# Countertop sushi roll machine

## Who needs it and why
A rental firm hires kitchen machines to caterers, hotels and supermarkets. Its customers want sushi rolls without a trained chef. The machine presses cooked rice into a sheet and presents it. The operator adds the filling, and the machine closes the roll. Untrained staff run it, strip it and wash it every day, and it travels between hires.

## Goals
- 8 s or less of machine time per roll, not counting the filling by hand
- One filling of 7 kg of cooked rice
- Rice covers the 190 mm width of a nori sheet to within 5 mm of each edge
- Rice thickness set from the panel, at least 2 to 12 mm
- Finished roll 30 to 40 mm across, up to 0.28 kg

## Limits
- 420 mm wide, 650 mm deep, 660 mm high
- 55 kg empty, for a two-person lift
- 230 V mains, 200 W rated input, detachable lead with an IEC 60320 C13 connector

## Use and environment
- Wet kitchen with vinegar, salt and detergent
- Everything that shapes or carries rice comes out without tools
- A hand leans on the filling place with 100 N

## Safety
- Hands enter the working area at every roll. Reach to moving parts follows ISO 13857, and stopping distance follows ISO 13855.
- Opening any cover that lifts off by hand stops the drives.

## Making
- 1,000 machines a year, by a maker of catering equipment
- No press dies will be built for this product
- Assembly is by hand, with ordinary straight drivers

# The design

Places are given as y from the front and z above the counter, in mm.

**1. What the brief asks of the layout**

A sheet 185 wide leaves 2.5 mm of nori bare at each edge. At 130 long and 8 thick it holds 185 × 130 × 8 = 192 cm³, which suits a 0.28 kg roll. The hard cases are sticky rice under pressure, a 100 N hand on the filling place, and fingers near rollers and a blade.

**2. Rice falls through a tower, and the plate comes out to the operator**

- Side by side: a rice tower beside the filling place needs two sheet widths (370), four 3 mm walls and two 50 mm drive cheeks. That is 482 mm, over the 420 allowed.
- Fixed plate under the outlet: hands would fill right below the rollers.
- Chosen: hopper, agitators, two roller pairs and blade in one stack, with a plate that travels 260 mm. Filling happens at y 125, 187 mm in front of the outlet's centre.

**3. Motors inside, gears in the left cheek**

A 105 mm gearmotor on a roller's end would reach 132 + 105 = 237 from the middle. With the shell and the other side's 198 that gives 438 mm. So the motors stand between the side plates, behind a splash wall or under the deck, and module 1.5 gears carry five of the seven drives. The gear studs end 42.7 mm out from the plate, inside 47 mm of room.

**4. Feeding and pressing**

- The hopper's funnel has no wall flatter than 65°. Two agitators keep the rice moving.
- Upper rollers of 60 mm stand 22.5 apart, and lower ones of 48 mm stand 8 apart. Round flutes let the sheet go.
- The front lower roller swings ±8.2° on a 49.5 mm radius, so the gap runs from 1 to 15 mm. Its last idler sits on the swing pivot, which keeps the teeth in mesh at every gap.
- A self-locking M12 screw sets the gap, about 1.2 mm a turn. It has its own bearings, so its thrust stays out of the gearhead.

**5. A blade that may meet a finger**

A crank pulls the blade open directly but shuts it only through a spring of about 0.72 N/mm. As fitted that is 52 mm × 0.72 = 37 N. With the blade held open it is 76 × 0.72 = 55 N, and the crank then needs at most 55 N × 12 mm = 0.66 N·m of its 0.85. The blade keeps a blunt 0.7 mm land and cuts against a fixed ledger bar 0.5 mm below it.

**6. A passive plate, folded from below**

Motors on the hinges would need cables that flex through 260 mm in the wet. Instead the plate has four segments hinged 38 mm apart and no wiring. Two cams lift two levers under the filling place, whose rollers raise the walls, and end links turn the top over. Inside the 1.5 mm sheet the roll is 38 − 3 = 35 mm square. Springs reopen the plate. A bolt locks the tray while the rollers push.

**7. Torque and force by axis**

All motors are 24 V with a built-in driver and no brake.

| Axis | Rated / peak | What it meets |
|---|---|---|
| Agitators | 6 / 8 N·m | rice drag, to be tested |
| Upper rollers | 6 / 8 N·m | 4 to 6 N·m, an estimate to be tested |
| Lower rollers | 3.8 / 5.5 N·m | 3 to 4 N·m, an estimate to be tested |
| Thickness | 2 / 3 N·m | screw holds by friction |
| Shutter | 0.85 / 1.3 N·m | 0.66 N·m |
| Plate | 42 / 65 N | 2.5 kg × 2.8 m/s² = 7 N, plus friction |
| Fold | 5.5 / 7.5 N·m | walls, springs and roll |

At 4 N·m the lower rollers pass their rated 3.8. Unless the motor's maker allows that for the 1.1 s of a sheet, they need a stronger motor.

The fold gear's teeth carry 5.5 / 0.0225 = 244 N, so that idler is steel, as is the lower rollers' feed idler at 169 N. The other idlers are acetal.

**8. Keeping hands out of the outlet**

- A roof behind the guard's opening runs back to the ledger bar with 2 mm gaps and shuts the direct way up to the rollers.
- A five-beam light curtain stands at y 235. The two upper beams are never muted. The three lower ones are muted only while the plate passes.
- An area sensor in a pod watches the plate. The controller tests it before each start.
- Magnetic switches on lid, guard and crumb drawer have two contacts each, in two chains. Either chain drops both motor relays.

**9. Washing**

Each roller and agitator sits between a pinned drive stub and a sprung support that a finger draws back. Both ends have the same slotted socket, so a shaft works either way round. The ledger bar and the forming plate come off with thumb screws, and the other food parts lift out.

**How the pieces are made at 1,000 a year**

- Shells, fascia, guards, hoppers, lid and drip pan: injection-moulded ABS or PP, with draft and even walls. A flat shell side has 0.19 m², which weighs 0.6 kg in 3 mm ABS against 2.3 kg in 1.5 mm steel.
- Frame, deck, splash wall, tray and plate segments: stainless sheet, laser-cut and bent, since there are no dies. Bearing seats are bored after bending. Steel that meets the rice sheet gets a non-stick coat.
- Shafts, studs and sockets: turned 303 stainless. Driving gears: hobbed C45. Rice rollers: turned polyethylene.
- Agitators: acetal moulded over a steel core.

**Bought parts**

Seven gearmotors, 6001 bearings, a 24 V 350 W supply, a 4.3 inch touchscreen, sensors, light curtain, switches and a fused C14 inlet. The four motors that lay a sheet draw 10.5 A at peak, and the supply gives 14.6 A.

**Cables**

No cable moves in service. Motor looms stay in the dry rear and under the deck, and most sensor leads run along the side plates. Motor plugs carry numbered sleeves.

**Assembly**

1. Dowel and screw the left plate to the base, then fit the fold and plate motors.
2. Pin cams, pinions and the two inner shutter arms to their shafts on the bench, stand the shafts in the left plate, and slide the right plate over their ends.
3. Fit lifter, home sensors, thickness drive and the lower motor loom, then deck, tray and rails.
4. Fit blade guides, splash wall, upper motors and their loom, then stubs, supports and gears.
5. Fit the other sensors, chassis, the other looms and fascia.
6. Close shells and rear panel. The shell screws enter from above and below, where a straight driver reaches.
7. Place the food parts, guards, hopper and lid by hand.

For service, the hopper lifts off to free the shells' upper screws. With its two lower screws out too, the left shell opens the whole gear train.

**Check against the brief**

- Machine time: 3.8 s to lay the sheet and 2.6 s to fold, 6.4 s as planned. To be tested with rice.
- 7 kg of rice: brim-full, the hoppers hold about 6.6 and 4.7 litres, or 7.3 kg at roughly 0.65 kg/l. That is too close to call. To be tested, and the hopper made taller if it falls short.
- Nori cover: 2.5 mm bare at each edge, of 5 allowed, if the nori lies centred. The 207 mm plate still needs stops or marks for that.
- Thickness: the roller gap runs from 1 to 15 mm. How far the rice swells behind it is to be tested.
- Roll: met at 35 mm across its flat sides, but up to 49.5 mm across its corners. The buyer must still say which counts. If the corners do, the plate must be reshaped to round them. The 0.28 kg limit is to be tested.
- Size: met, 380 × 578 × 596 mm over hood, inlet and front screw, against 420 × 650 × 660.
- Mass: estimated at 44 kg. The pieces as drawn add up to nearer 48.5 kg, which leaves 6.5 of the 55 kg for cables and board parts. Weigh the first machine.
- Supply: the C14 inlet takes the lead. Motors at rated current use 446 J a roll, or 70 W averaged over 6.4 s, plus at most 24 W for sensors and logic. Met on average. While a sheet is laid the input may pass 200 W for about a second. If the rating counts that second, which is open, the sheet must be laid more slowly.
- Tool-free washing: met for the parts that shape or carry rice. Blade guides and tray stay in and are wiped. The two lower rollers have the same shape, but the front one is 8 mm longer, so it is blue and the rear one white.
- 100 N hand: to be tested on the plate at its front stop.
- Wet kitchen: not shown. V-rings and silicone seal shafts and seams, but the deck is open at the lifter and pinions, with motors below it. 303 stainless pits in salt and C45 gears rust in damp. A splash and salt test must settle whether the drives need better seals or steel.
- Travel between hires: open. Hopper and lid only rest in place and need a strap or case.
- Covers stop the drives: by two chains, but how far a cover lifts first is still to be measured. The lid's magnet rises only a fifth as far as its front edge. If a hand fits in, the lid needs a second switch.
- Reach and stopping distance: missed.
  - With 50 ms to stop, of which 25 ms of run-down is still to be measured, ISO 13855 asks for 2000 × 0.05 = 100 mm. The gap between the lower rollers lies about 100 mm from the curtain, with no margin, and the front roller's surface only about 80 mm. The blade lies only 65 mm away and relies on its 55 N limit and the area sensor.
  - While the plate passes, up to 19 mm above it is unwatched by the curtain. With the tray forward, 28 mm stays open under the lowest beam, over the drip pan.
  - The fold stands open so that the operator can fill it. Averaged over the lift it can push 7.5 × 2.34 rad / 0.06 m = 290 N at peak torque, and only the area sensor, which has no safety rating, watches it. This is the main open risk.
  - Before release, all three need an interlocked clear cover that encloses the filling place and the outlet while any drive runs, and that the operator opens to fill each roll. Still to be worked out are its hinge, its clearance round the fold, a place where it stands open without hiding the screen, its switch in both chains, the area sensor's view through it, and whether the drives stop before a hand gets past it. The model that follows does not have it yet.

design.py (build123d, millimetres) builds the pieces and their assembly, and ends with product, the parts list, where each made piece names the folder of its shop programs. Its other words: bodies: what moves as one, the first standing still; joins: how the copies of a body hold; joints: a tree, each at 0 in the pose drawn; stops: copies that meet at the end of a range; loops: pins that close a linkage; couples: gears, screws, belts and cables; followers: pushed along until they touch; springs: their two ends; order: each copy with the way it comes from, and how far; show: about six seconds of the product at work; along: threaded on before the wire is fixed; carries: the load of its use; yearly: how many are made in a year; spec: the ratings, loads, sizes and flows of such a product; drives: what moves each axis; tools: tool points with their payload; harnesses: wires and cables with their ends, holds and runs, cut to length. Part 1 of 4:

FILE: design.py
"""Maki roll robot: presses rice into a sheet, lays it on a hinged plate and folds the plate round the filling."""
import functools
import math

from build123d import *


# ---- Outside. x = 0 is the middle, y = 0 the front of the cheeks, z = 0 the counter.
HALF_WIDTH, DEPTH, HEIGHT = 182, 575, 596
BAY = 129  # half the width between the cheeks
CORNER = 22
SKIRT_Z, NOSE_Z, TABLE_Z, FASCIA_Z, HOPPER_Z, LID_Z = 17, 124, 150, 314, 463, 581
NOSE_Y, PILLAR_Y, FLAT_Y, BULGE_Y, SETBACK_Y = 35, 198, 205, 188, 222.5
STEP_X, BULGE_X, BULGE_STEP = 122, 89, 2
ABS_WALL, PP_WALL, DRAFT = 3, 2.5, 1
LEAN = math.tan(math.radians(DRAFT))
SCOOP_X, SCOOP_Y, LEDGE_Z, SCOOP_BLEND = 141, 73, 106, 2.5
BUTTON_AT, BUTTON_HOLE = (160, 40), 22
SHELL_TABS, SHELL_LUGS = [(144, y) for y in (260, 516)], [(163, y) for y in (90, 490)]  # (x, y) of a shell's screws from above and from below
GUARD_Y, GUARD_BACK, GUARD_PILLAR_X = 213, 222, 135
OUTLET_X, OUTLET_Z = 124, 184
ROOF_Z, ROOF_GAP, ROOF_RIB = OUTLET_Z + 0.6, 2, (60, 36, 18)  # the roof behind the outlet: its underside, its gap all round, and x, length and height of its ribs
SHIELD_X, SHIELD_TIP = 80, 186
POD_X, POD_Z, POD_NOSE = 141, 263, 152
POD_SCREWS, POD_CABLE = [(152, 301), (170, 301)], (158, 280)  # (x, z)
RECESS_X, RECESS_Z, RECESS_TOP, SCREEN_TILT = 73, 349, 441, 7
SCREEN_Y, SCREEN_Z, SCREEN_W, SCREEN_H = 207, 394.5, 101, 58
SCREEN = Location((0, SCREEN_Y, SCREEN_Z), (90 - SCREEN_TILT, 0, 0))  # z out of the glass
ROCKER_AT, ROCKER_CUT = (108, 349), (22.2, 30.4)
FASCIA_BACK = 242
FASCIA_SCREWS = [(x, z) for x in (-90, 90) for z in (330, 446)]
SOUND_SLOTS = (-44, -34, -24)  # under the buzzer
PANEL_BOARD_Y, PANEL_BOARD_Z, PANEL_BOARD, PANEL_HOLES = 228, 394, (134, 56), (124, 46)
DRAWER_Z, DRAWER_BACK, GRIP_X, GRIP_Z, GRIP_TOP = 85, 16, 114, 60, 77
DRAWER_SCREWS, DRAWER_MAGNET = [(-70, 34), (70, 34)], (118, 45)
HOOD_Y, HOOD_Z, HOOD_OUT = (408, 503), (186, 282), 16
HOOD_SCREWS = [(y, z) for y in (HOOD_Y[0] + 9, HOOD_Y[1] - 9) for z in (200, 260)]
HOOD_EARTH, EARTH_PILLAR = (412.5, 177), 47  # the screw in the hood's tab earths it through a metal pillar
LID_NOTCH, LID_FIELD = (324, 411), (140, 222, 485)
LIP_Z, THROAT_Z, SPOUT_Z, FUNNEL_SLOPE = 588, 465, 452, 65  # levels of the hopper's funnel, and its flattest wall
LID_MAGNET, GUARD_MAGNET, CAP_Z = (0, LID_FIELD[2] + 12), (116, 214), LIP_Z + 1.7  # the lid's magnet lies well inside its rim, so it rises whichever edge is lifted
LEDGE = Location((*BUTTON_AT, LEDGE_Z), (0, DRAFT, 0))  # the button's seat leans with the shell's draft
SETBACK = Pos(BAY, SETBACK_Y) * Rot(0, 0, DRAFT) * Pos(-BAY, -SETBACK_Y)  # and so does the pod's
SKIRT = Plane((HALF_WIDTH, 0, SKIRT_Z), z_dir=(LEAN, 0, 1))  # the lower edge leans the other way
POD_WALL = 2
EYE = Plane((151, 174, 273), x_dir=(-7, 44, -4), z_dir=Vector(-9, 0, 10).cross(Vector(-7, 44, -4))).location  # a facet under the pod that faces the middle of the plate
EYE_HOLES = [(0, 8), (9, 3.4), (16, 3.4)]  # window and two screws
SIDES, CUT = (-1, 1), Mode.SUBTRACT


def polar(centre, radius, angle):
    return (centre[0] + radius * math.cos(math.radians(angle)), centre[1] + radius * math.sin(math.radians(angle)))


def bearing_to(a, b):
    return math.degrees(math.atan2(b[1] - a[1], b[0] - a[0]))


def meet(a, ra, b, rb, side):
    """The point ra from a and rb from b, to the left (1) or right (-1) of the line from a to b."""
    d = math.dist(a, b)
    return polar(a, ra, bearing_to(a, b) + side * math.degrees(math.acos((ra * ra + d * d - rb * rb) / (2 * ra * d))))


# ---- Frame; places are (y, z)
PLATE_T, SHEET_T = 3, 1.5
WALL_X, FOOT_H = BAY + PLATE_T, 20
FLOOR_Z = FOOT_H + PLATE_T
FEET, BASE_SCREWS = [(156, 55), (156, 525)], [(152, y) for y in (125, 300, 455)]  # (x, y)
DOWELS, TAB_Z = [(152, 160), (152, 420)], HOPPER_Z - ABS_WALL - 0.4
CRUMB_X, CRUMB_Y, CRUMB_T, CATCH_X, CATCH_SCREWS = 127.5, 302, 0.8, -42, [(-18, 7), (18, 7)]
GUTTER_X, GUTTER_Y, GUTTER_Z, KERB_X, PINION_WINDOW, PAN_Y, PAN_H = 92, 556, 134, 97, 18, (216, 470), 10
DECK_Z, TUNNEL_Y, TUNNEL_Z, SPLASH_Y, SHELF_Z, BULKHEAD_Y, TOP_Z, REAR_Y = 107, 478, 172, 401, 311, 440, 457, 574
DECK_SCREWS, STRIP_SCREW, NOSE_SCREW = [(38, 97), (161, 97), (445, 97)], (12, 95), (12, 98)
SPLASH_SCREWS, BACK_SCREWS = [(488, 153), (480, 447), (552, 447)], [(252, 335), (252, 410)]
CHASSIS_Y, CHASSIS_T, CHASSIS_Z, CHASSIS_SCREWS = 509, 2, (200, 438), [(520, 217), (520, 423)]
REAR_SCREWS = [(x, z) for z in (76, 447) for x in (-100, 0, 100)]  # (x, z)
FRONT_ROD, REAR_ROD = (235, 232), (385, 303)
LIFTER_WINDOW = (48, 55, 195)  # half width, from, to
CLINCH = {3: 4.2, 4: 5.4}  # holes for self-clinching nuts, by thread

# ---- Rice path: a sheet 185 wide
OUTLET_Y, FACE_X, PANEL_X, PANEL_T, FORK_X, NECK_X, NECK_D = 312, 92.5, 93, 6, 94.5, 100, 22
SOCKET_X, SOCKET_D, SOCKET_LENGTH, SOCKET_BORE, PIN_SLOT = 107.8, 16, 36, 9, (4.2, 7)  # the steel ends of rollers and agitators
RIM_D, RIM_X, RIM_MOUTH = 30, (PANEL_X + PANEL_T + 0.5, 103), 1.5  # on the upper rollers' necks, smaller than a support's collar; the coned mouth clears the drive pin
AGITATORS, AGITATOR_R, AGITATOR_HUB = [(300, 373), (390, 373)], 40, 22
UPPER_D, LOWER_D, UPPER_GAP, GAP = 60, 48, 22.5, 8
FLUTES, FLUTE_D, FLUTE_DEPTH = {UPPER_D: 24, LOWER_D: 20}, 10, 1.2
UPPER = [(OUTLET_Y + s * (UPPER_D + UPPER_GAP) / 2, 267.5) for s in SIDES]  # 2 from the lower pair, less than a grain
LOWER = [(OUTLET_Y + s * (LOWER_D + GAP) / 2, 213) for s in SIDES]
DRIVE_NOSE, SUPPORT_NOSE, SUPPORT_STROKE, SUPPORT_SPRING, COLLAR_D, COLLAR_T = 8, 6, 14.5, 23, 33, 3
LAND = SOCKET_X + 0.2 - WALL_X  # the faces of stub and support, from a side plate
TROUGH_Z, TROUGH_RIM, RICE_EYE, RICE_WINDOW = UPPER[0][1] + 31, 101, (OUTLET_Y, 322), 16

# ---- Gears, module 1.5; "out" is measured outward from a side plate
MODULE, BACKLASH, LARGE, SMALL, IDLER, PINION = 1.5, 0.08, 55, 30, 36, 24
GEAR_OUT, GEAR_FACE, GEAR_LENGTH, SET_AT, WEB_HOLES, WEB_HOLE = 13, 10, 22, 16, [polar((0, 0), 25, a) for a in range(30, 360, 60)], 18
KEY, KEY_LENGTH, KEY_OUT, KEY_FLOOR, KEYWAY_TOP = 3, 18, GEAR_OUT + 2, 3.2, 6.4  # DIN 6885 A on the 10 mm shafts
CROSS_D, CROSS_SHOULDER = 14, WALL_X - 7.1
GEAR_RELIEF = 4.5  # the upper rollers' gears pass over the swinging roller's bearing housing
IDLER_OUT, IDLER_FACE = 25, 14
STEEL_IDLERS = ("cam idler", "feed idler")  # 245 and 170 N at the teeth; the others are acetal
HOUSING_D, FLANGE_D, FLANGE_T, FLANGE_PCD, SEAT_D = 34, 48, 5, 41, 12.01  # seats 12 m5
MOTOR_SQUARE, MOTOR_PCD, MOTOR_PILOT, MOTOR_SHAFT = 60, 70, 24, 38
MOTOR_LENGTH = {30: 105, 15: 89}  # by watts


def apart(a, b):
    return MODULE * (a + b) / 2


AGITATOR_MOTOR, UPPER_MOTOR = polar(AGITATORS[1], apart(LARGE, LARGE), 0), polar(UPPER[1], apart(LARGE, LARGE), 4)
LOWER_MOTOR = SHUTTER_MOTOR = (437, 211)
PLATE_MOTOR, FOLD_MOTOR, PINION_SHAFT, CAMSHAFT = (372, 66), (223, 66), (278, 93.5), (125, 75)
SWING_PIVOT = polar(LOWER[0], apart(SMALL, IDLER), 270)
IDLERS = {"agitator idler": meet(AGITATORS[1], apart(LARGE, IDLER), AGITATORS[0], apart(SMALL, IDLER), -1),
          "feed idler": meet(LOWER[1], apart(SMALL, IDLER), LOWER_MOTOR, apart(SMALL, IDLER), -1),
          "reversing idler": meet(LOWER[1], apart(SMALL, IDLER), SWING_PIVOT, apart(IDLER, IDLER), 1),
          "pivot idler": SWING_PIVOT,
          "plate idler": meet(PINION_SHAFT, apart(SMALL, IDLER), PLATE_MOTOR, apart(SMALL, IDLER), -1),
          "cam idler": meet(CAMSHAFT, apart(SMALL, IDLER), FOLD_MOTOR, apart(SMALL, IDLER), -1)}

# ---- Thickness: gap 1 to 15
SWING_OUT, SWING_ANGLE, SWING_ELBOW, SWING_SHAFT, SWING_D = 4, 8.2, (322, 135), (320, 90), 16  # sized for the 1300 N of a stalled screw
SCREW_X, SCREW_Z, SCREW_PITCH, NUT_LENGTH, NUT_STROKE = 50, 69, 1.75, 32, (-10.7, 10)
SCREW_START, SCREW_END = -NUT_LENGTH / 2 - NUT_STROKE[1], NUT_LENGTH / 2 - NUT_STROKE[0]  # forward from the nut's middle position
SCREW_SEAT, SCREW_HUB, MOTOR_PILLAR = SCREW_START - 12.5, SCREW_START - 48.5, 45
ANGLE, ANGLE_T, ANGLE_SCREWS = (70, 50, 80), 8, [(x, y) for x in (-26, 26) for y in (17, 42)]
FORK_FLOOR, FORK_TOP, NUT_GUIDE, NUT_TAIL = 8.2, 32, -30, -36.5

# ---- Shutter
ROCK_SHAFT, ARM, CRANK, ROD, ARM_T, ARM_X, ARM_OUT, CRANK_OUT = (378, 228), 40, 12, 63, 8, 71, 21, 27
RELIEF_SPRING, RELIEF_D, RELIEF_WIRE, RELIEF_HOOK = 108, 18, 1.8, 6
ROD_TAIL, ROD_OUT = RELIEF_SPRING + 2 * RELIEF_HOOK, CRANK_OUT + ARM_T + 0.5
ARM_PINS = (-ARM_X - ARM_T / 2, ARM_X + ARM_T / 2, WALL_X + ARM_OUT + ARM_T / 2)  # x of the cross pins
ARM_PIN = meet(ROCK_SHAFT, ARM, SHUTTER_MOTOR, ROD - CRANK, -1)  # the crank stands at its dead centre
CRANK_PIN = polar(SHUTTER_MOTOR, CRANK, bearing_to(ARM_PIN, SHUTTER_MOTOR))
BLADE_Z, BLADE_X, BLADE_LENGTH, BLADE_WAIST, BLADE_EAR_X, BLADE_BEVEL, BLADE_LAND = 177, 96, 68, 27, 80, 30, 0.7
BLADE_APEX = -BLADE_LENGTH - BLADE_LAND / math.tan(math.radians(BLADE_BEVEL))  # a blunt land parts rice, but not skin
GUIDE_AT, GUIDE, GUIDE_SCREWS, INSERT_HOLE = (345, 179), (35, 106, 18), (-34, 34), 5.6
GUIDE_STEPS = [(BLADE_X + 0.2, BLADE_Z - 0.1), (PANEL_X + PANEL_T + 0.2, BLADE_Z + SHEET_T + 0.2)]  # (x, z) of the open ledges for blade and side panel
LEDGER_Y, LEDGER_EDGE, LEDGER_GAP, LEDGER_SCREW = GUIDE_AT[0] - GUIDE[1] / 2, 300, 0.5, (116, 182.5)  # the blade passes 3 over this edge

# ---- Tray and forming plate
TRAVEL, TRAY_Z, TRAY_T, TRAY_X, TRAY_Y, RACK_Y = 260, 125, 2, 125.5, 212, (8.5, 288)
RACK_X, RACK_W, RACK_SCREWS = 104, 12, (20, 125, 216, 278)
PITCH_Z = PINION_SHAFT[1] + MODULE * PINION / 2
RAIL_Y, RAIL_T, RAIL_LIP, RAIL_Z, RAIL_SCREWS = (14, 550), 10, 7, (113.5, 133), [(y, 119) for y in (42, 202, 362, 522)]
FOLD_Y, HINGE_Z, HINGE_PITCH, PLATE_Y, SHEET_X = CAMSHAFT[0], 146.5, 38, (32, 200), 103.5
TOP_HINGE, FRONT_HINGE, REAR_HINGE = [FOLD_Y + k * HINGE_PITCH for k in (-1.5, -0.5, 0.5)]
BASE_EAR, WALL_EAR, TOP_EAR, LINK_X, POST_X = 108.5, 110.3, 113.9, 117.5, 119.3  # inner faces of the layers at each end
LINK_FIXED, LINK_MOVING = (FRONT_HINGE + 4, HINGE_Z + 10), (TOP_HINGE + 10, HINGE_Z - 4)
CARRIER_Z = TRAY_Z + TRAY_T + SHEET_T
RIB_X, RIB_Y, RIB_TABS = 51, (40, 196), (70, 180)
STIFFENER, STIFFENER_AT = (200, 24, 3), HINGE_PITCH / 2 + 22  # under each wall, from the middle of the fold
PIVOT_HOLE, RIVET_HOLE = 4.3, 3.1  # for a rivet's shoulder and its tail
THUMB_SCREWS, THUMB_D, THUMB_H = [(-75, 188), (75, 188)], 16, 9.5  # (x, y), and the head
SPRING_POST, SPRING_ANCHOR, POST_NECK = (39, 139.5), 69, 5.2  # from the middle of the fold
PLATE_SPRING = math.dist(SPRING_POST, (SPRING_ANCHOR, CARRIER_Z + POST_NECK)) - 3

# ---- Lifter; a lever is drawn raised, from its pivot
LEVER_PIVOT, LEVER_X, LEVER_T, FOLLOWER_ARM, PUSH_D, PUSH_LENGTH = (FOLD_Y + 60, 85), 14, 6, 56, 16, 26
AXLE_GROOVE = LEVER_T / 2 + PUSH_LENGTH + 0.3
LEVER_RODS = [LEVER_PIVOT, (2 * FOLD_Y - LEVER_PIVOT[0], LEVER_PIVOT[1])]
CAM_BASE, CAM_TOP, CAM_NOSE, CAM_DWELL, CAM_X, CAM_T, CAM_LENGTH, CAM_SET = 11.5, 42, 24, 50, 19, 8, 18, 13
LOWERED, RAISED = [180 - bearing_to(LEVER_PIVOT, meet(LEVER_PIVOT, FOLLOWER_ARM, CAMSHAFT, r + PUSH_D / 2, -1)) for r in (CAM_BASE, CAM_TOP)]
LIFT = RAISED - LOWERED
LEVER_KNEE = (LEVER_PIVOT[0] - FRONT_HINGE + PUSH_D / 2 + 0.2, 52)
LEVER_TIP = (LEVER_KNEE[0] + STIFFENER[2], 83.5)
LEVER_FOLLOWER, LEVER_POST = polar((0, 0), FOLLOWER_ARM, RAISED), polar((0, 0), 32, RAISED + 8)
LEVER_SPRING_X, ROD_FLAT = LEVER_X - LEVER_T / 2 - POST_NECK, 5.3
LEVER_ANCHORS = [(y, z - ROD_FLAT - POST_NECK) for y, z in LEVER_RODS]
LEVER_SPRING = math.dist(LEVER_ANCHORS[1], polar(LEVER_PIVOT, 32, 172 - LOWERED)) - 3
HUB_PINS = (CAM_X + CAM_SET, RACK_X + GEAR_FACE / 2 - SET_AT)  # x of the cross pins
BOLT_AT, BOLT_Z, BOLT_LIFT, BOLT_GUIDE, BOLT_SPRING = (HUB_PINS[1] - CAM_SET + CAM_T / 2, FOLD_Y), CAMSHAFT[1] + CAM_BASE, 5, 11.5, 14.5

# ---- Electrics
BOARD_Z, BOARD, BOARD_HOLES, STANDOFF, SUPPLY_PEG = 262, (180, 100), (168, 88), 8, (-63.5, 41.5)  # the peg of a Mega-Fit header
SUPPLY_AT, SUPPLY, SUPPLY_HOLES = (-14, 378), (215, 115, 30), (150, 50)
INLET_AT, INLET_CUT, EARTH_AT = (72, 50), (32, 27.5), (40, 535)
SIGNALS_OUT = (530, 275)
GROMMETS = {1: [(540, 392), (226, 391), SIGNALS_OUT, (226, 422)], -1: [SIGNALS_OUT]}  # by side: mains out and in, signals out and in
WALL_SENSORS = {"rice": (RICE_EYE, 103), "guard": ((235, GUARD_MAGNET[1]), 116), "drawer": ((24, 45), 118), "plate": ((LINK_FIXED[0] + TRAVEL, 143), POST_X + SHEET_T + 1)}  # place, x of the face
CURTAIN_AT, BEAMS, BEAM_PITCH, CURTAIN_WINDOW = (235, 157), 5, 10, 6  # the middle beam; the two above it clear the thickest sheet and the plate's posts
CURTAIN, CURTAIN_SHIFT, CURTAIN_HOLES = (24, 64, 13), 5.5, [(11, -16), (11, 16)]  # the case, and its middle and screws from the middle beam
CURTAIN_TIE = (CURTAIN_AT[0] + CURTAIN_SHIFT, 103)
UP, DOWN, FRONT, BACK, ACROSS = (0, 0, 1), (0, 0, -1), (0, -1, 0), (0, 1, 0), (1, 0, 0)
BAY_TIES = {"bay entry": ((470, 290), BACK, 8), "bay upper": ((365, 328), BACK, 5), "bay front": ((268, 322), BACK, 4), "bay middle": ((415, 256), UP, 6), "bay drop": ((420, 150), UP, 6),
            "bay floor": ((358, 42), BACK, 6), "cheek rear": ((215, 42), BACK, 5), "cheek front": ((85, 42), BACK, 4), "bay low": ((285, 56), BACK, 3), "under receiver": (CURTAIN_TIE, UP, 3),
            "mains rear": ((480, 405), BACK, 7), "mains middle": ((375, 408), BACK, 7), "mains front": ((275, 408), BACK, 7),
            "link rear": ((434, 432), BACK, 4), "link front": ((290, 432), BACK, 4)}  # place on the right plate, run and diameter of the bundle
GEAR_BAY_TIES = {"under emitter": (CURTAIN_TIE, UP, 3), "left front": ((285, 42), BACK, 3), "left middle": ((372, 42), BACK, 3), "left rear": ((465, 42), BACK, 3),
                 "left low": ((505, 110), UP, 3), "left high": ((505, 230), UP, 3)}  # on the left plate, below and behind the gears
SENSOR_LENGTH, SWITCH_POST, BRACKET_HOLES, BRACKET_EYE = 36, 100, [(17, -8), (17, 8)], CRANK_OUT + ARM_T / 2


def facing(point, way, across=None):
    """The place whose z points along way and whose x points along across."""
    return Plane(point, x_dir=across, z_dir=way).location


def crosswise(x, at, way, turn=0):
    """A place on the cross axis through at; its x is turned from the rear toward the top."""
    return facing((x, *at), (way, 0, 0), (0, *polar((0, 0), 1, turn)))


def outward(side, at, out=0, turn=0):
    return crosswise(side * (WALL_X + out), at, side, turn)


def flange_holes(at, turn=0):
    return [polar(at, FLANGE_PCD / 2, turn + a) for a in (0, 120, 240)]


def motor_holes(at):
    return [polar(at, MOTOR_PCD / 2, a) for a in (45, 135, 225, 315)]


def four(at, span):
    return [(at[0] + a * span[0] / 2, at[1] + b * span[1] / 2) for a in SIDES for b in SIDES]


def in_plan(place, points):
    return [tuple((place * Pos(*p)).position)[:2] for p in points]


CRANK_TURN = bearing_to(SHUTTER_MOTOR, CRANK_PIN)
BRACKETS = {"shutter": outward(1, polar(SHUTTER_MOTOR, CRANK + 29, CRANK_TURN), 0, CRANK_TURN), "cam": outward(1, polar(CAMSHAFT, CRANK + 15, 0)),
            "thickness": Pos(SCREW_X + 21, SWING_SHAFT[0] + NUT_LENGTH / 2 + 3, FLOOR_Z)}
SENSOR_REACH = {"shutter": 22, "cam": 8, "thickness": 10}
ANGLE_PLACE, CATCH_PLACE = Pos(SCREW_X, SWING_SHAFT[0] - SCREW_SEAT, FLOOR_Z), Pos(CATCH_X, CRUMB_Y, FLOOR_Z)
WINDOW_PLACE = facing((FACE_X + (RICE_EYE[1] - TROUGH_Z) * LEAN, *RICE_EYE), (1, 0, -LEAN))

# ---- Connections: the nets of each socket from pin 1 on
MOTOR_SOCKETS = {"shutter": 2, "lower rollers": 3, "upper rollers": 4, "agitators": 5, "thickness": 6, "plate travel": 7, "roll-up": 8}
MOTOR_WATTS = {"shutter": 15, "lower rollers": 30, "upper rollers": 30, "agitators": 30, "thickness": 15, "plate travel": 15, "roll-up": 30}
MOTOR_AMPS = {30: (2, 3), 15: (1, 1.5)}  # at rated and at peak torque, by watts
MOTOR_NETS = {k: [f"+24VM{k}", "GND", *[f"{signal}{k}" for signal in ("PWM", "DIR", "FG", "ALM")]] for k in MOTOR_SOCKETS.values()}
SENSOR_NETS = {**{name: ["+24VS", name.upper(), "GND"] for name in ("shutter", "cam", "plate", "rice", "thickness")},
               "lid": ["+24VS", "LID_OK", "+24VS", "LID_OK2"], "guard": ["LID_OK", "GUARD_OK", "LID_OK2", "GUARD_OK2"], "drawer": ["GUARD_OK", "COVERS_OK", "GUARD_OK2", "COVERS_OK2"],
               "intrusion": ["COVERS_OK", "CLEAR_OK", "GND", "TEST"], "emitter": ["EMITTER", "GND"], "receiver": ["+24VS", "OSSD1", "GND", "OSSD2", "MUTE"], "button": ["START", "GND"]}
BAY_SENSORS = ["shutter", "cam", "plate", "rice", "intrusion", "guard", "drawer", "button", "receiver"]
LINK_NETS, SCREEN_NETS = ["+5V", "TO_PANEL", "FROM_PANEL", "GND"], ["+5V", "GND", "SCK", "MISO", "MOSI", "CS", "TOUCH", "WAKE"]


# ---- Drawing aids
def outline(*corners):
    """A face through corners (u, v), or (u, v, radius) where the corner is rounded."""
    points, ends, edges = [Vector(c[0], c[1]) for c in corners], [], []
    for k, corner in enumerate(corners):
        p, radius = points[k], corner[2] if len(corner) > 2 else 0
        back, on = (points[k - 1] - p).normalized(), (points[(k + 1) % len(points)] - p).normalized()
        half = math.radians(back.get_angle(on)) / 2
        ends.append((p + back * (radius / math.tan(half)), p + on * (radius / math.tan(half))))
        if radius:
            edges.append(Edge.make_three_point_arc(ends[k][0], p + (back + on).normalized() * (radius / math.sin(half) - radius), ends[k][1]))
        edges.append(k)
    lines = {k: (ends[k][1], ends[(k + 1) % len(ends)][0]) for k in range(len(ends))}
    return Face(Wire([Edge.make_line(*lines[e]) if isinstance(e, int) else e for e in edges if not isinstance(e, int) or (lines[e][0] - lines[e][1]).length > 1e-6]))


def panel(u0, u1, v0, v1, radius=0):
    return outline((u0, v0, radius), (u1, v0, radius), (u1, v1, radius), (u0, v1, radius))


def disc(at, d):
    return Face(Wire.make_circle(d / 2)).translate((*at, 0))


def link(a, da, b, db):
    """Two circles and their common tangents."""
    way, spread = bearing_to(a, b), math.degrees(math.acos((da - db) / 2 / math.dist(a, b)))
    p, q = [polar(a, da / 2, way + t) for t in (spread, 180, -spread)], [polar(b, db / 2, way + t) for t in (-spread, 0, spread)]
    return Face(Wire([Edge.make_three_point_arc(*p), Edge.make_line(p[2], q[0]), Edge.make_three_point_arc(*q), Edge.make_line(q[2], p[0])]))


def folded(t, *line):
    """The section of bent sheet: t thick to the left of the line, inner radius t."""
    points, near, far = [Vector(*p) for p in line], [], []
    ways = [(b - a).normalized() for a, b in zip(points, points[1:])]
    for p, a, b in zip(points, [ways[0], *ways], [*ways, ways[-1]]):
        q, turn = p + Vector(-(a + b).Y, (a + b).X) * (t / (1 + a.dot(b))), a.cross(b).Z
        radii = (0, 0) if abs(turn) < 1e-6 else (2 * t, t) if turn > 0 else (t, 2 * t)
        near.append((p.X, p.Y, radii[0]))
        far.append((q.X, q.Y, radii[1]))
    return outline(*near, *far[::-1])


def at_x(face, x):
    return Plane.YZ.offset(x) * face


def at_y(face, y):
    return Plane.XZ.offset(-y) * face


def at_z(face, z):
    return Plane.XY.offset(z) * face


def several(faces):
    return faces if isinstance(faces, list) else [faces]


def extrude_x(faces, x0, x1, mode=Mode.ADD):
    """Extrudes sketches drawn in (y, z); extrude_y takes (x, z) and extrude_z (x, y)."""
    extrude([at_x(f, x0) for f in several(faces)], x1 - x0, dir=(1, 0, 0), mode=mode)


def extrude_y(faces, y0, y1, mode=Mode.ADD):
    extrude([at_y(f, y0) for f in several(faces)], y1 - y0, dir=(0, 1, 0), mode=mode)


def extrude_z(faces, z0, z1, mode=Mode.ADD):
    extrude([at_z(f, z0) for f in several(faces)], z1 - z0, dir=(0, 0, 1), mode=mode)


def drafted(*sections):
    """The solid with straight sides through like sections."""
    return Solid.make_loft([s.outer_wire() for s in sections], ruled=True)


def boss(tip, root, d, draft=DRAFT):
    """A round boss, d across at its tip; with a negative draft, a core pin."""
    way = Vector(root) - Vector(tip)
    return Solid.make_cone(d / 2, d / 2 + way.length * math.tan(math.radians(draft)), way.length, Plane(tip, z_dir=way))


def core_pins(mouths, way, d, depth):
    add([boss(mouth, Vector(mouth) + Vector(way) * depth, d, -0.6) for mouth in mouths], mode=CUT)


def discs(places, d):
    return [disc(p, d) for p in places]


def turned(steps, edge=0.5, bore=False):
    """Revolves (diameter, from, to) steps about z, with both ends chamfered; a bore is cut, with lead-ins where edge is given."""
    rim = [p for d, z0, z1 in steps for p in ((d / 2, z0), (d / 2, z1))]
    (r0, z0), (r1, z1), way = rim[0], rim[-1], 1 if bore else -1
    low, high = edge if isinstance(edge, tuple) else (edge, edge)
    rim = ([(r0 + way * low, z0), (r0, z0 + low)] if low else rim[:1]) + rim[1:-1] + ([(r1, z1 - high), (r1 + way * high, z1)] if high else rim[-1:])
    revolve(at_y(outline((0, z0), *rim, (0, z1)), 0), Axis.Z, mode=CUT if bore else Mode.ADD)


# ---- Covers
def tower_plan(inset):
    """The tower from above: two pillars, and the bulge that stands on a low step between them."""
    x, front, flat, step = HALF_WIDTH - inset, PILLAR_Y + inset, FLAT_Y + inset, 0.4 * inset
    rim = (BULGE_X - step, flat - BULGE_STEP)
    right = [rim, (rim[0] + BULGE_STEP, flat), (STEP_X + step, flat), (BAY + step, front), (x, front, CORNER - inset), (x, DEPTH - inset, CORNER - inset)]
    edges = outline(*right, *[(-c[0], *c[1:]) for c in right[::-1]]).edges()
    bulge = Edge.make_three_point_arc((-rim[0], rim[1]), (0, BULGE_Y + inset), rim)
    return Face(Wire([*edges[:-1], bulge]))


@functools.cache
def lid_body(inset):
    x, y0, y1 = LID_FIELD
    top, edge, r = HEIGHT - inset, 1.6 + inset, 4 - inset
    with BuildPart() as body:
        blend = [at_z(tower_plan(u), z) for u, z in [polar((edge + 0.4 + r, top - r), r, a) for a in (175, 135, 90)]]
        add([drafted(at_z(tower_plan(edge), LID_Z), blend[0]), Solid.make_loft([s.outer_wire() for s in blend])])
        add(drafted(at_z(panel(-x, x, y0, y1, 16), top - 3), at_z(panel(-x - 6, x + 6, y0 - 6, y1 + 6, 22), top + 1)), mode=CUT)
    return body.part


def finger_notches():
    y0, y1 = LID_NOTCH
    return Solid.extrude(at_x(outline((y0 - 2, LID_Z - 1), (y1 + 2, LID_Z - 1), (y1, LID_Z + 7, 2), (y0, LID_Z + 7, 2)), -HALF_WIDTH), (2 * HALF_WIDTH, 0, 0))


def make_lid():
    with BuildPart() as lid:
        add(lid_body(0))
        add(lid_body(PP_WALL), mode=CUT)
        add(finger_notches(), mode=CUT)
        add(boss((*LID_MAGNET, CAP_Z), (*LID_MAGNET, HEIGHT - 1), 12))
        extrude_z(disc(LID_MAGNET, 8.2), LIP_Z, HEIGHT - PP_WALL, CUT)
    return lid.part


def make_magnet_cap():
    with BuildPart() as cap:
        turned([(12, -1, 0), (8.1, 0, 0.7)], 0)  # seals the lid's magnet in
    return cap.part


@functools.cache
def hopper_body(inset):
    with BuildPart() as body:
        add(drafted(at_z(tower_plan(inset), HOPPER_Z), at_z(tower_plan(inset + 2.1), LID_Z - inset)))
        add(drafted(at_z(tower_plan(inset + 4.8), LID_Z - inset), at_z(tower_plan(inset + 5.2), LIP_Z - inset)))  # lip that locates the lid
    return body.part


def hopper_funnel(grow):
    run = (LIP_Z + 1 - THROAT_Z) / math.tan(math.radians(FUNNEL_SLOPE))  # the corners are cones, so no valley is flatter than the walls
    rows = [(SPOUT_Z, 86, 261, 429, 10), (THROAT_Z - grow / 4, 87, 260, 430, 11), (LIP_Z + 1 - grow / 4, 87 + run, 222, 430 + run, 11 + run)]
    return drafted(*[at_z(panel(-x - grow, x + grow, y0 - grow, y1 + grow, r + grow), z) for z, x, y0, y1, r in rows])


def make_rice_hopper():
    with BuildPart() as hollow:
        add(hopper_body(PP_WALL))
    with BuildPart() as funnel:
        add(hopper_funnel(PP_WALL))
        split(bisect_by=Plane.XY.offset(LIP_Z - 1), keep=Keep.BOTTOM)
    with BuildPart() as hopper:
        add(hopper_body(0))
        add(hollow.part, mode=CUT)
        add(funnel.part)
        add(hopper_funnel(0), mode=CUT)
    return hopper.part


def shell_side(inset, bottom):
    """A shell from the side: cheek, set-back for the guard, pillar."""
    i, j = inset, 0.4 * inset
    return outline((i, bottom), (DEPTH - i, bottom), (DEPTH - i, HOPPER_Z - i), (PILLAR_Y + i, HOPPER_Z - i), (PILLAR_Y + i, FASCIA_Z + i),
                   (SETBACK_Y + i, FASCIA_Z + i), (SETBACK_Y + i, TABLE_Z - i), (NOSE_Y + j, TABLE_Z - i, 16 - i), (i, NOSE_Z - j))


@functools.cache
def shell_body(inset, scoop):
    x, bottom = HALF_WIDTH - inset, SKIRT_Z - 2 - 3 * inset
    lean = (x - BAY) * LEAN
    with BuildPart() as body:
        extrude(at_x(shell_side(inset, bottom), BAY), x - BAY, taper=DRAFT)
        fillet([e for e in body.edges() if e.center().X > x - 0.1 and abs((e % 0).Z) > 0.99 and abs(e.center().Y - SETBACK_Y) > 10], CORNER - inset)
        fillet([e for e in body.edges() if e.center().X > BAY + 1 and e.center().Y < PILLAR_Y - 20 and NOSE_Z - 5 < e.center().Z and (e.center().X > x - 12 or e.center().Y < 8)], 6 - inset)
        if scoop:
            back, ledge = SCOOP_Y + inset, LEDGE_Z - inset
            with BuildPart(mode=CUT) as hollow:
                extrude_z(outline((SCOOP_X - inset, -5), (x + 5, -5), (x + 5, back + lean), (SCOOP_X - inset, back, 10 + inset)), ledge - 5, TABLE_Z + 5)
                split(bisect_by=Plane(LEDGE).offset(-inset))
            if not inset:
                walls = body.faces(Select.LAST).filter_by(lambda f: hollow.part.distance_to(f.center()) < 0.01)
                fillet([e for e in walls.edges() if sum(e in f.edges() for f in walls) == 1], SCOOP_BLEND)
    return body.part


def shell(scoop):
    with BuildPart() as half:
        add(shell_body(0, scoop))
        add(shell_body(ABS_WALL, scoop), mode=CUT)
        for x, y in SHELL_LUGS:  # they reach under the base
            add(drafted(at_x(panel(y - 11, y + 11, SKIRT_Z - 1, FOOT_H - 0.22), x - 8), at_x(panel(y - 12, y + 12, SKIRT_Z - 1, FOOT_H + 0.03), HALF_WIDTH - 2)))
        split(bisect_by=SKIRT)
    return half.part


def shell_screws(side):
    """Two under the hopper and two under the base, where a straight driver reaches them."""
    return [*[facing((side * x, y, HOPPER_Z - (x - 2 - BAY) * LEAN), UP) for x, y in SHELL_TABS], *[facing((side * x, y, SKIRT_Z + (HALF_WIDTH - x - 2) * LEAN), DOWN) for x, y in SHELL_LUGS]]


def left_shell_moulding():
    return shell(False).mirror(Plane.YZ)


def make_left_shell():
    with BuildPart() as left:
        add(left_shell_moulding())
        with Locations(*shell_screws(-1)):
            Cylinder(4.5 / 2, 8, mode=CUT)
    return left.part


def shell_vents():
    y0, y1 = HOOD_Y[0] + 20, HOOD_Y[1] - 20  # behind the hood
    return [drafted(*[at_x(panel(y0 - g, y1 + g, z - g, z + 5 + g, 2 + g), HALF_WIDTH + x) for x, g in ((-4, 0), (1, 0.3))]) for z in range(216, 270, 12)]


def shell_drillings():
    return [(LEDGE, BUTTON_HOLE), *[(place, 4.5) for place in shell_screws(1)], *[(SETBACK * facing((x, SETBACK_Y, z), FRONT), d) for (x, z), d in [*[(p, 3.2) for p in POD_SCREWS], (POD_CABLE, 12)]]]


def right_shell_moulding():
    with BuildPart() as right:
        add(shell(True))
        extrude_x(discs([*HOOD_SCREWS, HOOD_EARTH], 3.4), HALF_WIDTH - 4, HALF_WIDTH, CUT)
        add(shell_vents(), mode=CUT)
    return right.part


def make_right_shell():
    with BuildPart() as right:
        add(right_shell_moulding())
        for place, d in shell_drillings():
            with Locations(place):
                Cylinder(d / 2, 8, mode=CUT)
    return right.part


@functools.cache
def fascia_body(inset):
    i, x, lean = inset, BAY - 0.2 - inset, (FASCIA_BACK - BULGE_Y + 2) * 0.6 * LEAN
    with BuildPart() as recess:
        add(drafted(at_y(panel(-RECESS_X - i - 1, RECESS_X + i + 1, RECESS_Z - i - 1, RECESS_TOP + i + 1, 3 + i), BULGE_Y - 5),
                    at_y(panel(-RECESS_X - i + 1, RECESS_X + i - 1, RECESS_Z - i + 1, RECESS_TOP + i - 1, 1 + i), SCREEN_Y + 15)))
        split(bisect_by=Plane(SCREEN).offset(-i))
    with BuildPart() as body:
        add(drafted(at_y(panel(-x + lean, x - lean, FASCIA_Z + i + lean, HOPPER_Z - i - lean), BULGE_Y - 2), at_y(panel(-x, x, FASCIA_Z + i, HOPPER_Z - i), FASCIA_BACK)))
        extrude_z(tower_plan(i), FASCIA_Z - 1, HOPPER_Z + 1, Mode.INTERSECT)
        chin = [(BULGE_Y - 0.5 + i, RECESS_Z - 2), (BULGE_Y - 2, FASCIA_Z - 2), (FLAT_Y + 4 + 2 * i, FASCIA_Z - 2)]
        extrude_x(Face(Wire([*Wire.make_polygon(chin, close=False).edges(), Edge.make_tangent_arc(chin[0], (0, -1), chin[2])])), -BAY, BAY, CUT)  # the bulge blends out below the screen
        add(recess.part, mode=CUT)
    return body.part


def make_fascia():
    board = [(x * PANEL_HOLES[0] / 2, PANEL_BOARD_Z + z * PANEL_HOLES[1] / 2) for x in SIDES for z in SIDES]
    with BuildPart() as room:
        add(fascia_body(ABS_WALL))
        add([boss((u, FASCIA_BACK, v), (u, BULGE_Y, v), 8.4, 0.6) for u, v in FASCIA_SCREWS] + [boss((u, PANEL_BOARD_Y, v), (u, BULGE_Y, v), 6) for u, v in board], mode=CUT)
    with BuildPart() as fascia:
        add(fascia_body(0))
        add(room.part, mode=CUT)
        core_pins([(u, FASCIA_BACK, v) for u, v in FASCIA_SCREWS], FRONT, 3.3, FASCIA_BACK - FLAT_Y - ABS_WALL)
        core_pins([(u, PANEL_BOARD_Y, v) for u, v in board], FRONT, 2.3, 15)
        add(fascia_windows(), mode=CUT)
        add([cable_way(), *sound_slots()], mode=CUT)
    return fascia.part


def sound_slots():
    return [Solid.extrude(at_z(outline((x - 1.6, FASCIA_BACK + 1), (x + 1.6, FASCIA_BACK + 1), (x + 1, 213, 0.9), (x - 1, 213, 0.9)), FASCIA_Z - 0.2), (0, 0, 6)) for x in SOUND_SLOTS]


def cable_way():
    return Solid.extrude(at_x(outline((FASCIA_BACK + 1, 370), (FASCIA_BACK + 1, 442), (213, 439, 5), (213, 373, 5)), BAY - 6), (6, 0, 0))


def fascia_windows():
    """Openings for the screen and the rocker, drafted toward the front."""
    sizes = [(0, SCREEN_Z, SCREEN_W / 2, SCREEN_H / 2, SCREEN_Y), (*ROCKER_AT, ROCKER_CUT[0] / 2, ROCKER_CUT[1] / 2, FLAT_Y + ABS_WALL)]
    return [drafted(*[at_y(panel(x - w - g, x + w + g, z - h - g, z + h + g), y - g / LEAN) for g in (0.18, -0.18)]) for x, z, w, h, y in sizes]


def shield(inset):
    """The guard's emblem field from the front."""
    x, tip, top = SHIELD_X - inset, SHIELD_TIP + inset, FASCIA_Z + 4
    rim = Edge.make_bezier((-x, top), (-x + 5, tip + 45), (-34, tip), (0, tip))
    return Face(Wire([rim, rim.mirror(Plane.YZ), Edge.make_line((x, top), (-x, top))]))


@functools.cache
def guard_body(inset):
    i, x, front, top = inset, HALF_WIDTH - inset, PILLAR_Y + 1 + inset, FASCIA_Z - 1 - inset
    right = [(BAY - 3 + 0.55 * i, GUARD_Y + i), (GUARD_PILLAR_X + 0.55 * i, front, 4 - i), (x - 0.5, front, CORNER - 1 - i), (x, GUARD_BACK)]
    with BuildPart() as crown:
        arch = Face(Wire([Edge.make_three_point_arc((-SHIELD_X, 9), (0, 0), (SHIELD_X, 9)), *Wire.make_polygon([(SHIELD_X, 9), (SHIELD_X, 30), (-SHIELD_X, 30), (-SHIELD_X, 9)], close=False).edges()]))
        extrude(arch.translate((0, GUARD_Y + 0.5 + i, SHIELD_TIP - 2)), 140, dir=(0, -0.065, 1))
        add(drafted(at_y(shield(7), GUARD_Y - 12 + i), at_y(shield(3), GUARD_Y + 4 + i)), mode=Mode.INTERSECT)
    with BuildPart() as body:
        extrude_z(outline(*right, *[(-c[0], *c[1:]) for c in right[::-1]]), TABLE_Z - 5, FASCIA_Z)
        add(drafted(at_y(shield(-1), GUARD_Y - 0.7 + i), at_y(shield(4.5), GUARD_Y + 2.7 + i)), mode=CUT)
        add(crown.part)
        low = TABLE_Z + 0.2 - 2 * i
        extrude_x(outline((PILLAR_Y, low + 0.4), (GUARD_BACK, low), (GUARD_BACK, top), (GUARD_BACK - 4 + 0.5 * i, top - 0.1), (GUARD_Y - 4 + 0.8 * i, 293 - 0.7 * i), (PILLAR_Y, 284 - 1.3 * i)), -HALF_WIDTH - 1, HALF_WIDTH + 1, Mode.INTERSECT)
    return body.part


def guard_openings():
    """The outlet, and the corner that the pod fills."""
    cuts = [lambda g: panel(-OUTLET_X - g, OUTLET_X + g, TABLE_Z - 30, OUTLET_Z + g, 9 + g), lambda g: panel(POD_X - 1.5 - g, HALF_WIDTH + 30, POD_Z - 1.5 - g, FASCIA_Z + 30, 1 + g)]
    return [drafted(at_y(cut(0.5), PILLAR_Y - 2), at_y(cut(0), GUARD_BACK)) for cut in cuts]


def outlet_roof():
    """Runs from the outlet's top edge back to the ledger bar and round its thumb screws, so that no finger gets up to the rollers."""
    root, tip, (rib_x, rib_length, rib_height) = GUARD_Y + ABS_WALL, LEDGER_Y - SHEET_T - ROOF_GAP, ROOF_RIB
    start, top, lean = root - 0.2, ROOF_Z + ABS_WALL, (tip - root) * 0.55 * LEAN
    x, waist, notch = BAY - ROOF_GAP, LEDGER_SCREW[0] - THUMB_D / 2 - ROOF_GAP, tip - THUMB_H
    right = [(x, start), (x - 1, notch, 3), (waist, notch, 1), (waist - 0.5, tip, 3)]
    with BuildPart() as roof:
        extrude_x(outline((start, ROOF_Z), (tip, ROOF_Z + lean), (tip, top - lean), (root, top, ABS_WALL / 2), (root, top + 2), (start, top + 2)), -BAY, BAY)
        extrude_z(outline(*right, *[(-c[0], *c[1:]) for c in right[::-1]]), ROOF_Z - 1, top + 3, Mode.INTERSECT)
        for u in (-rib_x, rib_x):
            add(drafted(at_y(panel(u - 0.95, u + 0.95, top - 1.5, top + rib_height), start), at_y(panel(u - 0.6, u + 0.6, top - 1.5, top + 1), root + rib_length)))
    return roof.part


def make_front_guard():
    y, z = FRONT_ROD
    with BuildPart() as guard:
        add(guard_body(0))
        add(guard_body(ABS_WALL), mode=CUT)
        add(guard_openings(), mode=CUT)
        add(outlet_roof())
        for x in (-FORK_X, FORK_X):  # forks that clip into the cross rod's grooves
            add(drafted(at_y(panel(x - 1.6, x + 1.6, z - 7.4, z + 7.4), GUARD_Y + 2), at_y(panel(x - 1.2, x + 1.2, z - 6.6, z + 6.6), y + 7)))
            add(fork_slot(x - 3, x + 3), mode=CUT)
        add(boss((GUARD_MAGNET[0], GUARD_BACK, GUARD_MAGNET[1]), (GUARD_MAGNET[0], GUARD_Y + 2, GUARD_MAGNET[1]), 12))
        extrude_y(disc(GUARD_MAGNET, 8.1), GUARD_Y + ABS_WALL, GUARD_BACK, CUT)
    return guard.part


def fork_slot(x0, x1):
    y, z = FRONT_ROD
    half = [(GUARD_BACK, 3.5), (y + 3, 3.5), (y + 8, 5.7)]
    with BuildPart() as slot:
        extrude_x([outline(*[(u, z - v) for u, v in half], *[(u, z + v) for u, v in half[::-1]]), disc(FRONT_ROD, 8.1)], x0, x1)
    return slot.part


def pod_body(inset):
    i, aim, sections = inset, Plane(EYE).z_dir, []
    rows = [(POD_NOSE + i, 150 - 0.16 * i, 178, 270, 287), (196 + 0.4 * i, 143 - 0.06 * i, 179, 266, 294), (217 + 0.4 * i, POD_X + 0.2, 181, POD_Z + 0.2, 312.5), (SETBACK_Y, POD_X, 181.2, POD_Z, 312.8)]
    for y, x0, x1, z0, z1 in rows:
        x, z, r = x0 + i, z0 + i, 0 if i else 2
        facet = (Vector(x, y, z) - EYE.position).dot(aim) + i if y < PILLAR_Y else 2 - 0.4 * i
        sections.append(at_y(outline((x, z - facet / aim.Z), (x - facet / aim.X, z), (x1 - i, z, r), (x1 - i, z1 - i, r), (x, z1 - i, r)), y))
    return drafted(*sections)


def pod_moulding():
    with BuildPart() as room:
        add(pod_body(POD_WALL))
        add([boss((x, SETBACK_Y, z), (x, PILLAR_Y, z), 6) for x, z in POD_SCREWS], mode=CUT)
    with BuildPart() as pod:
        add(pod_body(0))
        add(room.part, mode=CUT)
        core_pins([(x, SETBACK_Y, z) for x, z in POD_SCREWS], FRONT, 2.3, 8)
    return pod.part


def make_sensor_pod():
    with BuildPart() as pod:
        add(pod_moulding())
        for along, d in EYE_HOLES:
            with Locations(EYE * Pos(along, 0, 0)):
                Cylinder(d / 2, 6, mode=CUT)
    return pod.part


@functools.cache
def drawer_body(inset):
    def front(i):
        x, top = BAY - 1 - i, DRAWER_Z - i
        return outline((-x, SKIRT_Z + 1 + i), (x, SKIRT_Z + 1 + i), (x, top - 10 + 0.6 * i), (x - 10 + 0.6 * i, top), (-x + 10 - 0.6 * i, top), (-x, top - 10 + 0.6 * i))
    i = inset
    with BuildPart() as body:
        add(drafted(at_y(front(i + 0.3), 0.5 + i), at_y(front(i), DRAWER_BACK)))
        add(drafted(at_y(panel(-GRIP_X - i, GRIP_X + i, GRIP_Z - 1.3 * i, GRIP_TOP + i, 2 + i), 0),
                    at_y(panel(-GRIP_X + 3 - i, GRIP_X - 3 + i, GRIP_Z + 8 - 0.5 * i, GRIP_TOP - 0.5 + i, 2 + i), 10 + i)), mode=CUT)  # grip
    return body.part


def make_lower_guard():
    with BuildPart() as guard:
        add(drawer_body(0))
        add(drawer_body(PP_WALL), mode=CUT)
        add([boss((x, DRAWER_BACK, z), (x, 2, z), d) for (x, z), d in [*[(p, 6) for p in DRAWER_SCREWS], (DRAWER_MAGNET, 11.5)]])
        for places, d in ((DRAWER_SCREWS, 2.3), ([DRAWER_MAGNET], 8.15)):
            core_pins([(x, DRAWER_BACK, z) for x, z in places], FRONT, d, DRAWER_BACK - 0.5 - PP_WALL)
    return guard.part

# ---- Frame
def make_base():
    with BuildPart() as base:
        extrude_z(outline((-177, 6, 18), (-BAY - 1, 6), (-BAY - 1, 20, 2), (BAY + 1, 20, 2), (BAY + 1, 6), (177, 6, 18), (177, 564, 18), (-177, 564, 18)), FOOT_H, FLOOR_Z)
        extrude_x(folded(PLATE_T, (560, FOOT_H), (REAR_Y, FOOT_H), (REAR_Y, 84)), -BAY + 0.5, BAY - 0.5)
        for places, d in ((FEET, 9), (BASE_SCREWS, 5.5), (DOWELS, 5), (SHELL_LUGS, 4)):
            extrude_z(discs([(s * x, y) for x, y in places for s in SIDES], d), 0, FLOOR_Z, CUT)
        extrude_z(discs(in_plan(ANGLE_PLACE, ANGLE_SCREWS), 5.5) + [disc(EARTH_AT, 4.3)], 0, FLOOR_Z, CUT)
        extrude_z(discs(in_plan(BRACKETS["thickness"], BRACKET_HOLES) + in_plan(CATCH_PLACE, CATCH_SCREWS), 3), 0, FLOOR_Z, CUT)
        extrude_z([panel(s * 15, s * 105, 50, CRUMB_Y - 35, 12) for s in SIDES], 0, FLOOR_Z, CUT)  # the crumb tray covers these
        extrude_z([link((x, 480), 6, (x, 540), 6) for x in range(-110, -30, 14)], 0, FLOOR_Z, CUT)  # air inlet
        x, z = INLET_AT
        extrude_y([panel(x - INLET_CUT[0] / 2, x + INLET_CUT[0] / 2, z - INLET_CUT[1] / 2, z + INLET_CUT[1] / 2, 1), *discs(REAR_SCREWS[:3], 3)], REAR_Y - PLATE_T, REAR_Y, CUT)  # IEC 60320 C14
    return base.part


def swung(point, angle):
    return polar(SWING_PIVOT, math.dist(SWING_PIVOT, point), bearing_to(SWING_PIVOT, point) + angle)


def curtain_window(at, play=0):
    reach = (BEAMS - 1) * BEAM_PITCH / 2
    return link((at[0], at[1] - reach), CURTAIN_WINDOW + play, (at[0], at[1] + reach), CURTAIN_WINDOW + play)


def curtain_screws():
    return [(CURTAIN_AT[0] + y, CURTAIN_AT[1] + z) for y, z in CURTAIN_HOLES]


def side_plate(side):
    seats = [*AGITATORS, *UPPER, LOWER[1], CAMSHAFT, PINION_SHAFT]
    motors = [SHUTTER_MOTOR] if side > 0 else [AGITATOR_MOTOR, UPPER_MOTOR, LOWER_MOTOR, PLATE_MOTOR, FOLD_MOTOR]
    guide = [(GUIDE_AT[0] + y, GUIDE_AT[1]) for y in GUIDE_SCREWS]
    holes = [*discs(seats, HOUSING_D), *discs([p for s in seats for p in flange_holes(s, 180 * (s[1] < DECK_Z))], 3), disc(ROCK_SHAFT, 12),
             *discs(motors, MOTOR_PILOT + 0.2), *discs([p for m in motors for p in motor_holes(m)] + guide + RAIL_SCREWS + CHASSIS_SCREWS, 4.5),
             *discs([FRONT_ROD, REAR_ROD, *LEVER_RODS], 5.5), *discs([SWING_PIVOT] if side > 0 else list(IDLERS.values()), 6.2),
             *discs([*DECK_SCREWS, STRIP_SCREW, *SPLASH_SCREWS, *BACK_SCREWS], 3.4),
             curtain_window(CURTAIN_AT, 0.4), *discs(curtain_screws(), 4), *discs(GROMMETS[side], 20),
             *[link(swung(p, -SWING_ANGLE), d, swung(p, SWING_ANGLE), d) for p, d in ((LOWER[0], HOUSING_D + 2), (SWING_SHAFT, SWING_D + 3))]]
    if side > 0:
        holes += [disc(HOOD_EARTH, 3), *discs([at for at, _ in WALL_SENSORS.values()], 8),
                  *discs([tuple((BRACKETS[b] * Pos(*p)).position)[1:] for b in ("shutter", "cam") for p in BRACKET_HOLES], 3)]
    with BuildPart() as plate:
        extrude_x(outline((4.5, 32), (570, 32), (570, 458.5, 3), (203, 458.5, 3), (203, 318.5, 3), (227, 318.5, 2), (227, 145.5, 2), (38, 145.5, 10), (4.5, 121)), side * BAY, side * WALL_X)
        foot = [(side * BAY, 32), (side * BAY, FLOOR_Z), (side * 170, FLOOR_Z)]
        extrude_y(folded(PLATE_T, *foot[::side]), 25, 550)
        for places, d in ((FEET, 9), (BASE_SCREWS + SHELL_LUGS, 5.5), (DOWELS, 5)):
            extrude_z(discs([(side * x, y) for x, y in places], d), FLOOR_Z, FLOOR_Z + PLATE_T, CUT)
        for x, y in SHELL_TABS:  # they carry the shell, and the hopper on it
            extrude_x(panel(y - 18, y + 18, TAB_Z - 9, HOPPER_Z), side * BAY, side * WALL_X, CUT)
            extrude_y(folded(PLATE_T, *[(side * (x + 8), TAB_Z), (side * BAY, TAB_Z), (side * BAY, TAB_Z - 9)][::side]), y - 15, y + 15)
            extrude_z(disc((side * x, y), 4), TAB_Z - PLATE_T, TAB_Z, CUT)
        extrude_x(holes, side * BAY, side * WALL_X, CUT)
    return plate.part


def make_left_plate():
    return side_plate(-1)


def make_right_plate():
    return side_plate(1)


def down_tabs(top, screws):
    """Tabs for clinch nuts at both sides of a level sheet, each with its bend reliefs."""
    for s in SIDES:
        for y, z in screws:
            extrude_z(panel(s * (BAY - 4.5), s * BAY, y - 14, y + 14), top - SHEET_T, top, CUT)
            extrude_y(folded(SHEET_T, *[(s * BAY, z - 6), (s * BAY, top), (s * (BAY - 6), top)][::s]), y - 12, y + 12)
    extrude_x(discs(screws, CLINCH[3]), -BAY, BAY, CUT)


def rear_tabs(t, front, spans, screws, d):
    """Tabs for clinch nuts at both sides of an upright sheet, bent to the rear."""
    for s in SIDES:
        for z0, z1 in spans:
            extrude_y(panel(s * (BAY - 3 * t), s * BAY, z0 - 2, z1 + 2), front, front + t, CUT)
            extrude_z(folded(t, *[(s * (BAY - 4 * t), front), (s * BAY, front), (s * BAY, screws[0][0] + 2 * d)][::s]), z0, z1)
    extrude_x(discs(screws, CLINCH[d]), -BAY, BAY, CUT)


def make_deck():
    x, y0, y1 = LIFTER_WINDOW
    under, front, rear = DECK_Z - SHEET_T, PINION_SHAFT[0] - PINION_WINDOW, PINION_SHAFT[0] + PINION_WINDOW
    with BuildPart() as deck:
        extrude_z(outline((-BAY + 3, 7), (BAY - 3, 7), (BAY - 3, 20), (BAY - 0.3, 20), (BAY - 0.3, TUNNEL_Y - 0.2), (-BAY + 0.3, TUNNEL_Y - 0.2), (-BAY + 0.3, 20), (-BAY + 3, 20)), DECK_Z - SHEET_T, DECK_Z)
        extrude_x(folded(SHEET_T, (9, DECK_Z), (2.5, DECK_Z), (2.5, 91)), NOSE_SCREW[0] - 30, NOSE_SCREW[0] + 30)
        extrude_y(disc(NOSE_SCREW, CLINCH[3]), 0, 5, CUT)
        down_tabs(DECK_Z, DECK_SCREWS)
        extrude_z([panel(-x, x, y0, y1, 5), disc(BOLT_AT, 12.2), *[panel(s * (KERB_X - 4.5), s * (BAY + 5), front, rear) for s in SIDES]], under, DECK_Z, CUT)
        for s in SIDES:  # a kerb beside each pinion, and a walled gutter round each rack's way behind the splash wall
            extrude_y(folded(SHEET_T, *[(s * (KERB_X - 6), under), (s * KERB_X, under), (s * KERB_X, DECK_Z + 8)][::s]), front + SHEET_T, rear - SHEET_T)
            extrude_y(folded(SHEET_T, *[(s * GUTTER_X, GUTTER_Z), (s * GUTTER_X, under), (s * (GUTTER_X + 6), under)][::s]), TUNNEL_Y + SHEET_T, GUTTER_Y - 4.5)
            extrude_x(folded(SHEET_T, (TUNNEL_Y - 1, under), (GUTTER_Y, under), (GUTTER_Y, GUTTER_Z)), s * (GUTTER_X + 4.5), s * (BAY - 0.3))
    return deck.part


def pan_body(inset):
    def plan(i):
        x, y, waist = KERB_X - 1.5 - i, PINION_SHAFT[0], PINION_WINDOW - 1 + 0.4 * i
        right = [(x, PAN_Y[0] + i, 8 - i), (x, y - waist - 2), (x - 2, y - waist), (x - 2, y + waist), (x, y + waist + 2), (x, PAN_Y[1] - i, 8 - i)]
        return outline(*right, *[(-c[0], *c[1:]) for c in right[::-1]])
    return drafted(at_z(plan(inset), DECK_Z + inset), at_z(plan(inset - 0.3), DECK_Z + PAN_H))


def make_drip_pan():
    """Lies on the deck under rollers and blade, its waist between the kerbs, and lifts out over the plate."""
    with BuildPart() as pan:
        add(pan_body(0))
        add(pan_body(2), mode=CUT)
    return pan.part


def make_splash_wall():
    line = [(REAR_Y, 440), (REAR_Y, TOP_Z), (BULKHEAD_Y, TOP_Z), (BULKHEAD_Y, SHELF_Z), (SPLASH_Y, SHELF_Z), (SPLASH_Y, TUNNEL_Z), (TUNNEL_Y, TUNNEL_Z), (TUNNEL_Y, DECK_Z - 4)]
    with BuildPart() as wall:
        extrude_x(folded(SHEET_T, *line), -BAY + 0.3, BAY - 0.3)
        extrude_y([panel(s * (GUTTER_X - 0.3), s * (BAY + 5), DECK_Z - 10, GUTTER_Z + 2, 2) for s in SIDES], TUNNEL_Y - 1, TUNNEL_Y + 3, CUT)  # mouths of the deck's gutters
        rear_tabs(SHEET_T, TUNNEL_Y, [(144, 162)], SPLASH_SCREWS[:1], 3)
        down_tabs(TOP_Z, SPLASH_SCREWS[1:])
        extrude_z(disc(LID_MAGNET, 12.3), TOP_Z - 2, TOP_Z, CUT)
        extrude_y(discs(REAR_SCREWS[3:], CLINCH[3]), REAR_Y - 2, REAR_Y, CUT)
    return wall.part


def make_front_strip():
    x = BAY - 0.3
    with BuildPart() as strip:
        extrude_x(folded(SHEET_T, (23, 135.5), (12, 135.5), (1, NOSE_Z), (1, DRAWER_Z - 9)), -x, x)
        extrude_y(outline((-x + 1, DRAWER_Z - 9), (x - 1, DRAWER_Z - 9), (x - 10.5, DRAWER_Z + 0.5), (-x + 10.5, DRAWER_Z + 0.5)), 0, 4, CUT)
        rear_tabs(SHEET_T, 1, [(88, 102)], [STRIP_SCREW], 3)
        extrude_y(disc(NOSE_SCREW, 3.4), 0, 4, CUT)
    return strip.part


def make_fascia_plate():
    with BuildPart() as plate:
        extrude_x(folded(SHEET_T, (FASCIA_BACK + 9.5, TOP_Z), (FASCIA_BACK, TOP_Z), (FASCIA_BACK, FASCIA_Z + 1)), -BAY + 0.3, BAY - 0.3)
        rear_tabs(SHEET_T, FASCIA_BACK, [(325, 420)], BACK_SCREWS, 3)
        extrude_y(discs(FASCIA_SCREWS, 4.5), FASCIA_BACK, FASCIA_BACK + SHEET_T, CUT)
    return plate.part


def make_chassis():
    with BuildPart() as chassis:
        extrude_y(panel(-BAY + 3 * CHASSIS_T, BAY - 3 * CHASSIS_T, *CHASSIS_Z, 2), CHASSIS_Y - CHASSIS_T, CHASSIS_Y)
        rear_tabs(CHASSIS_T, CHASSIS_Y - CHASSIS_T, [(z - 12, z + 8) for _, z in CHASSIS_SCREWS], CHASSIS_SCREWS, 4)
        extrude_y(discs(four(SUPPLY_AT, SUPPLY_HOLES), 4.5) + discs(four((0, BOARD_Z), BOARD_HOLES), CLINCH[3]), CHASSIS_Y - CHASSIS_T, CHASSIS_Y, CUT)
    return chassis.part
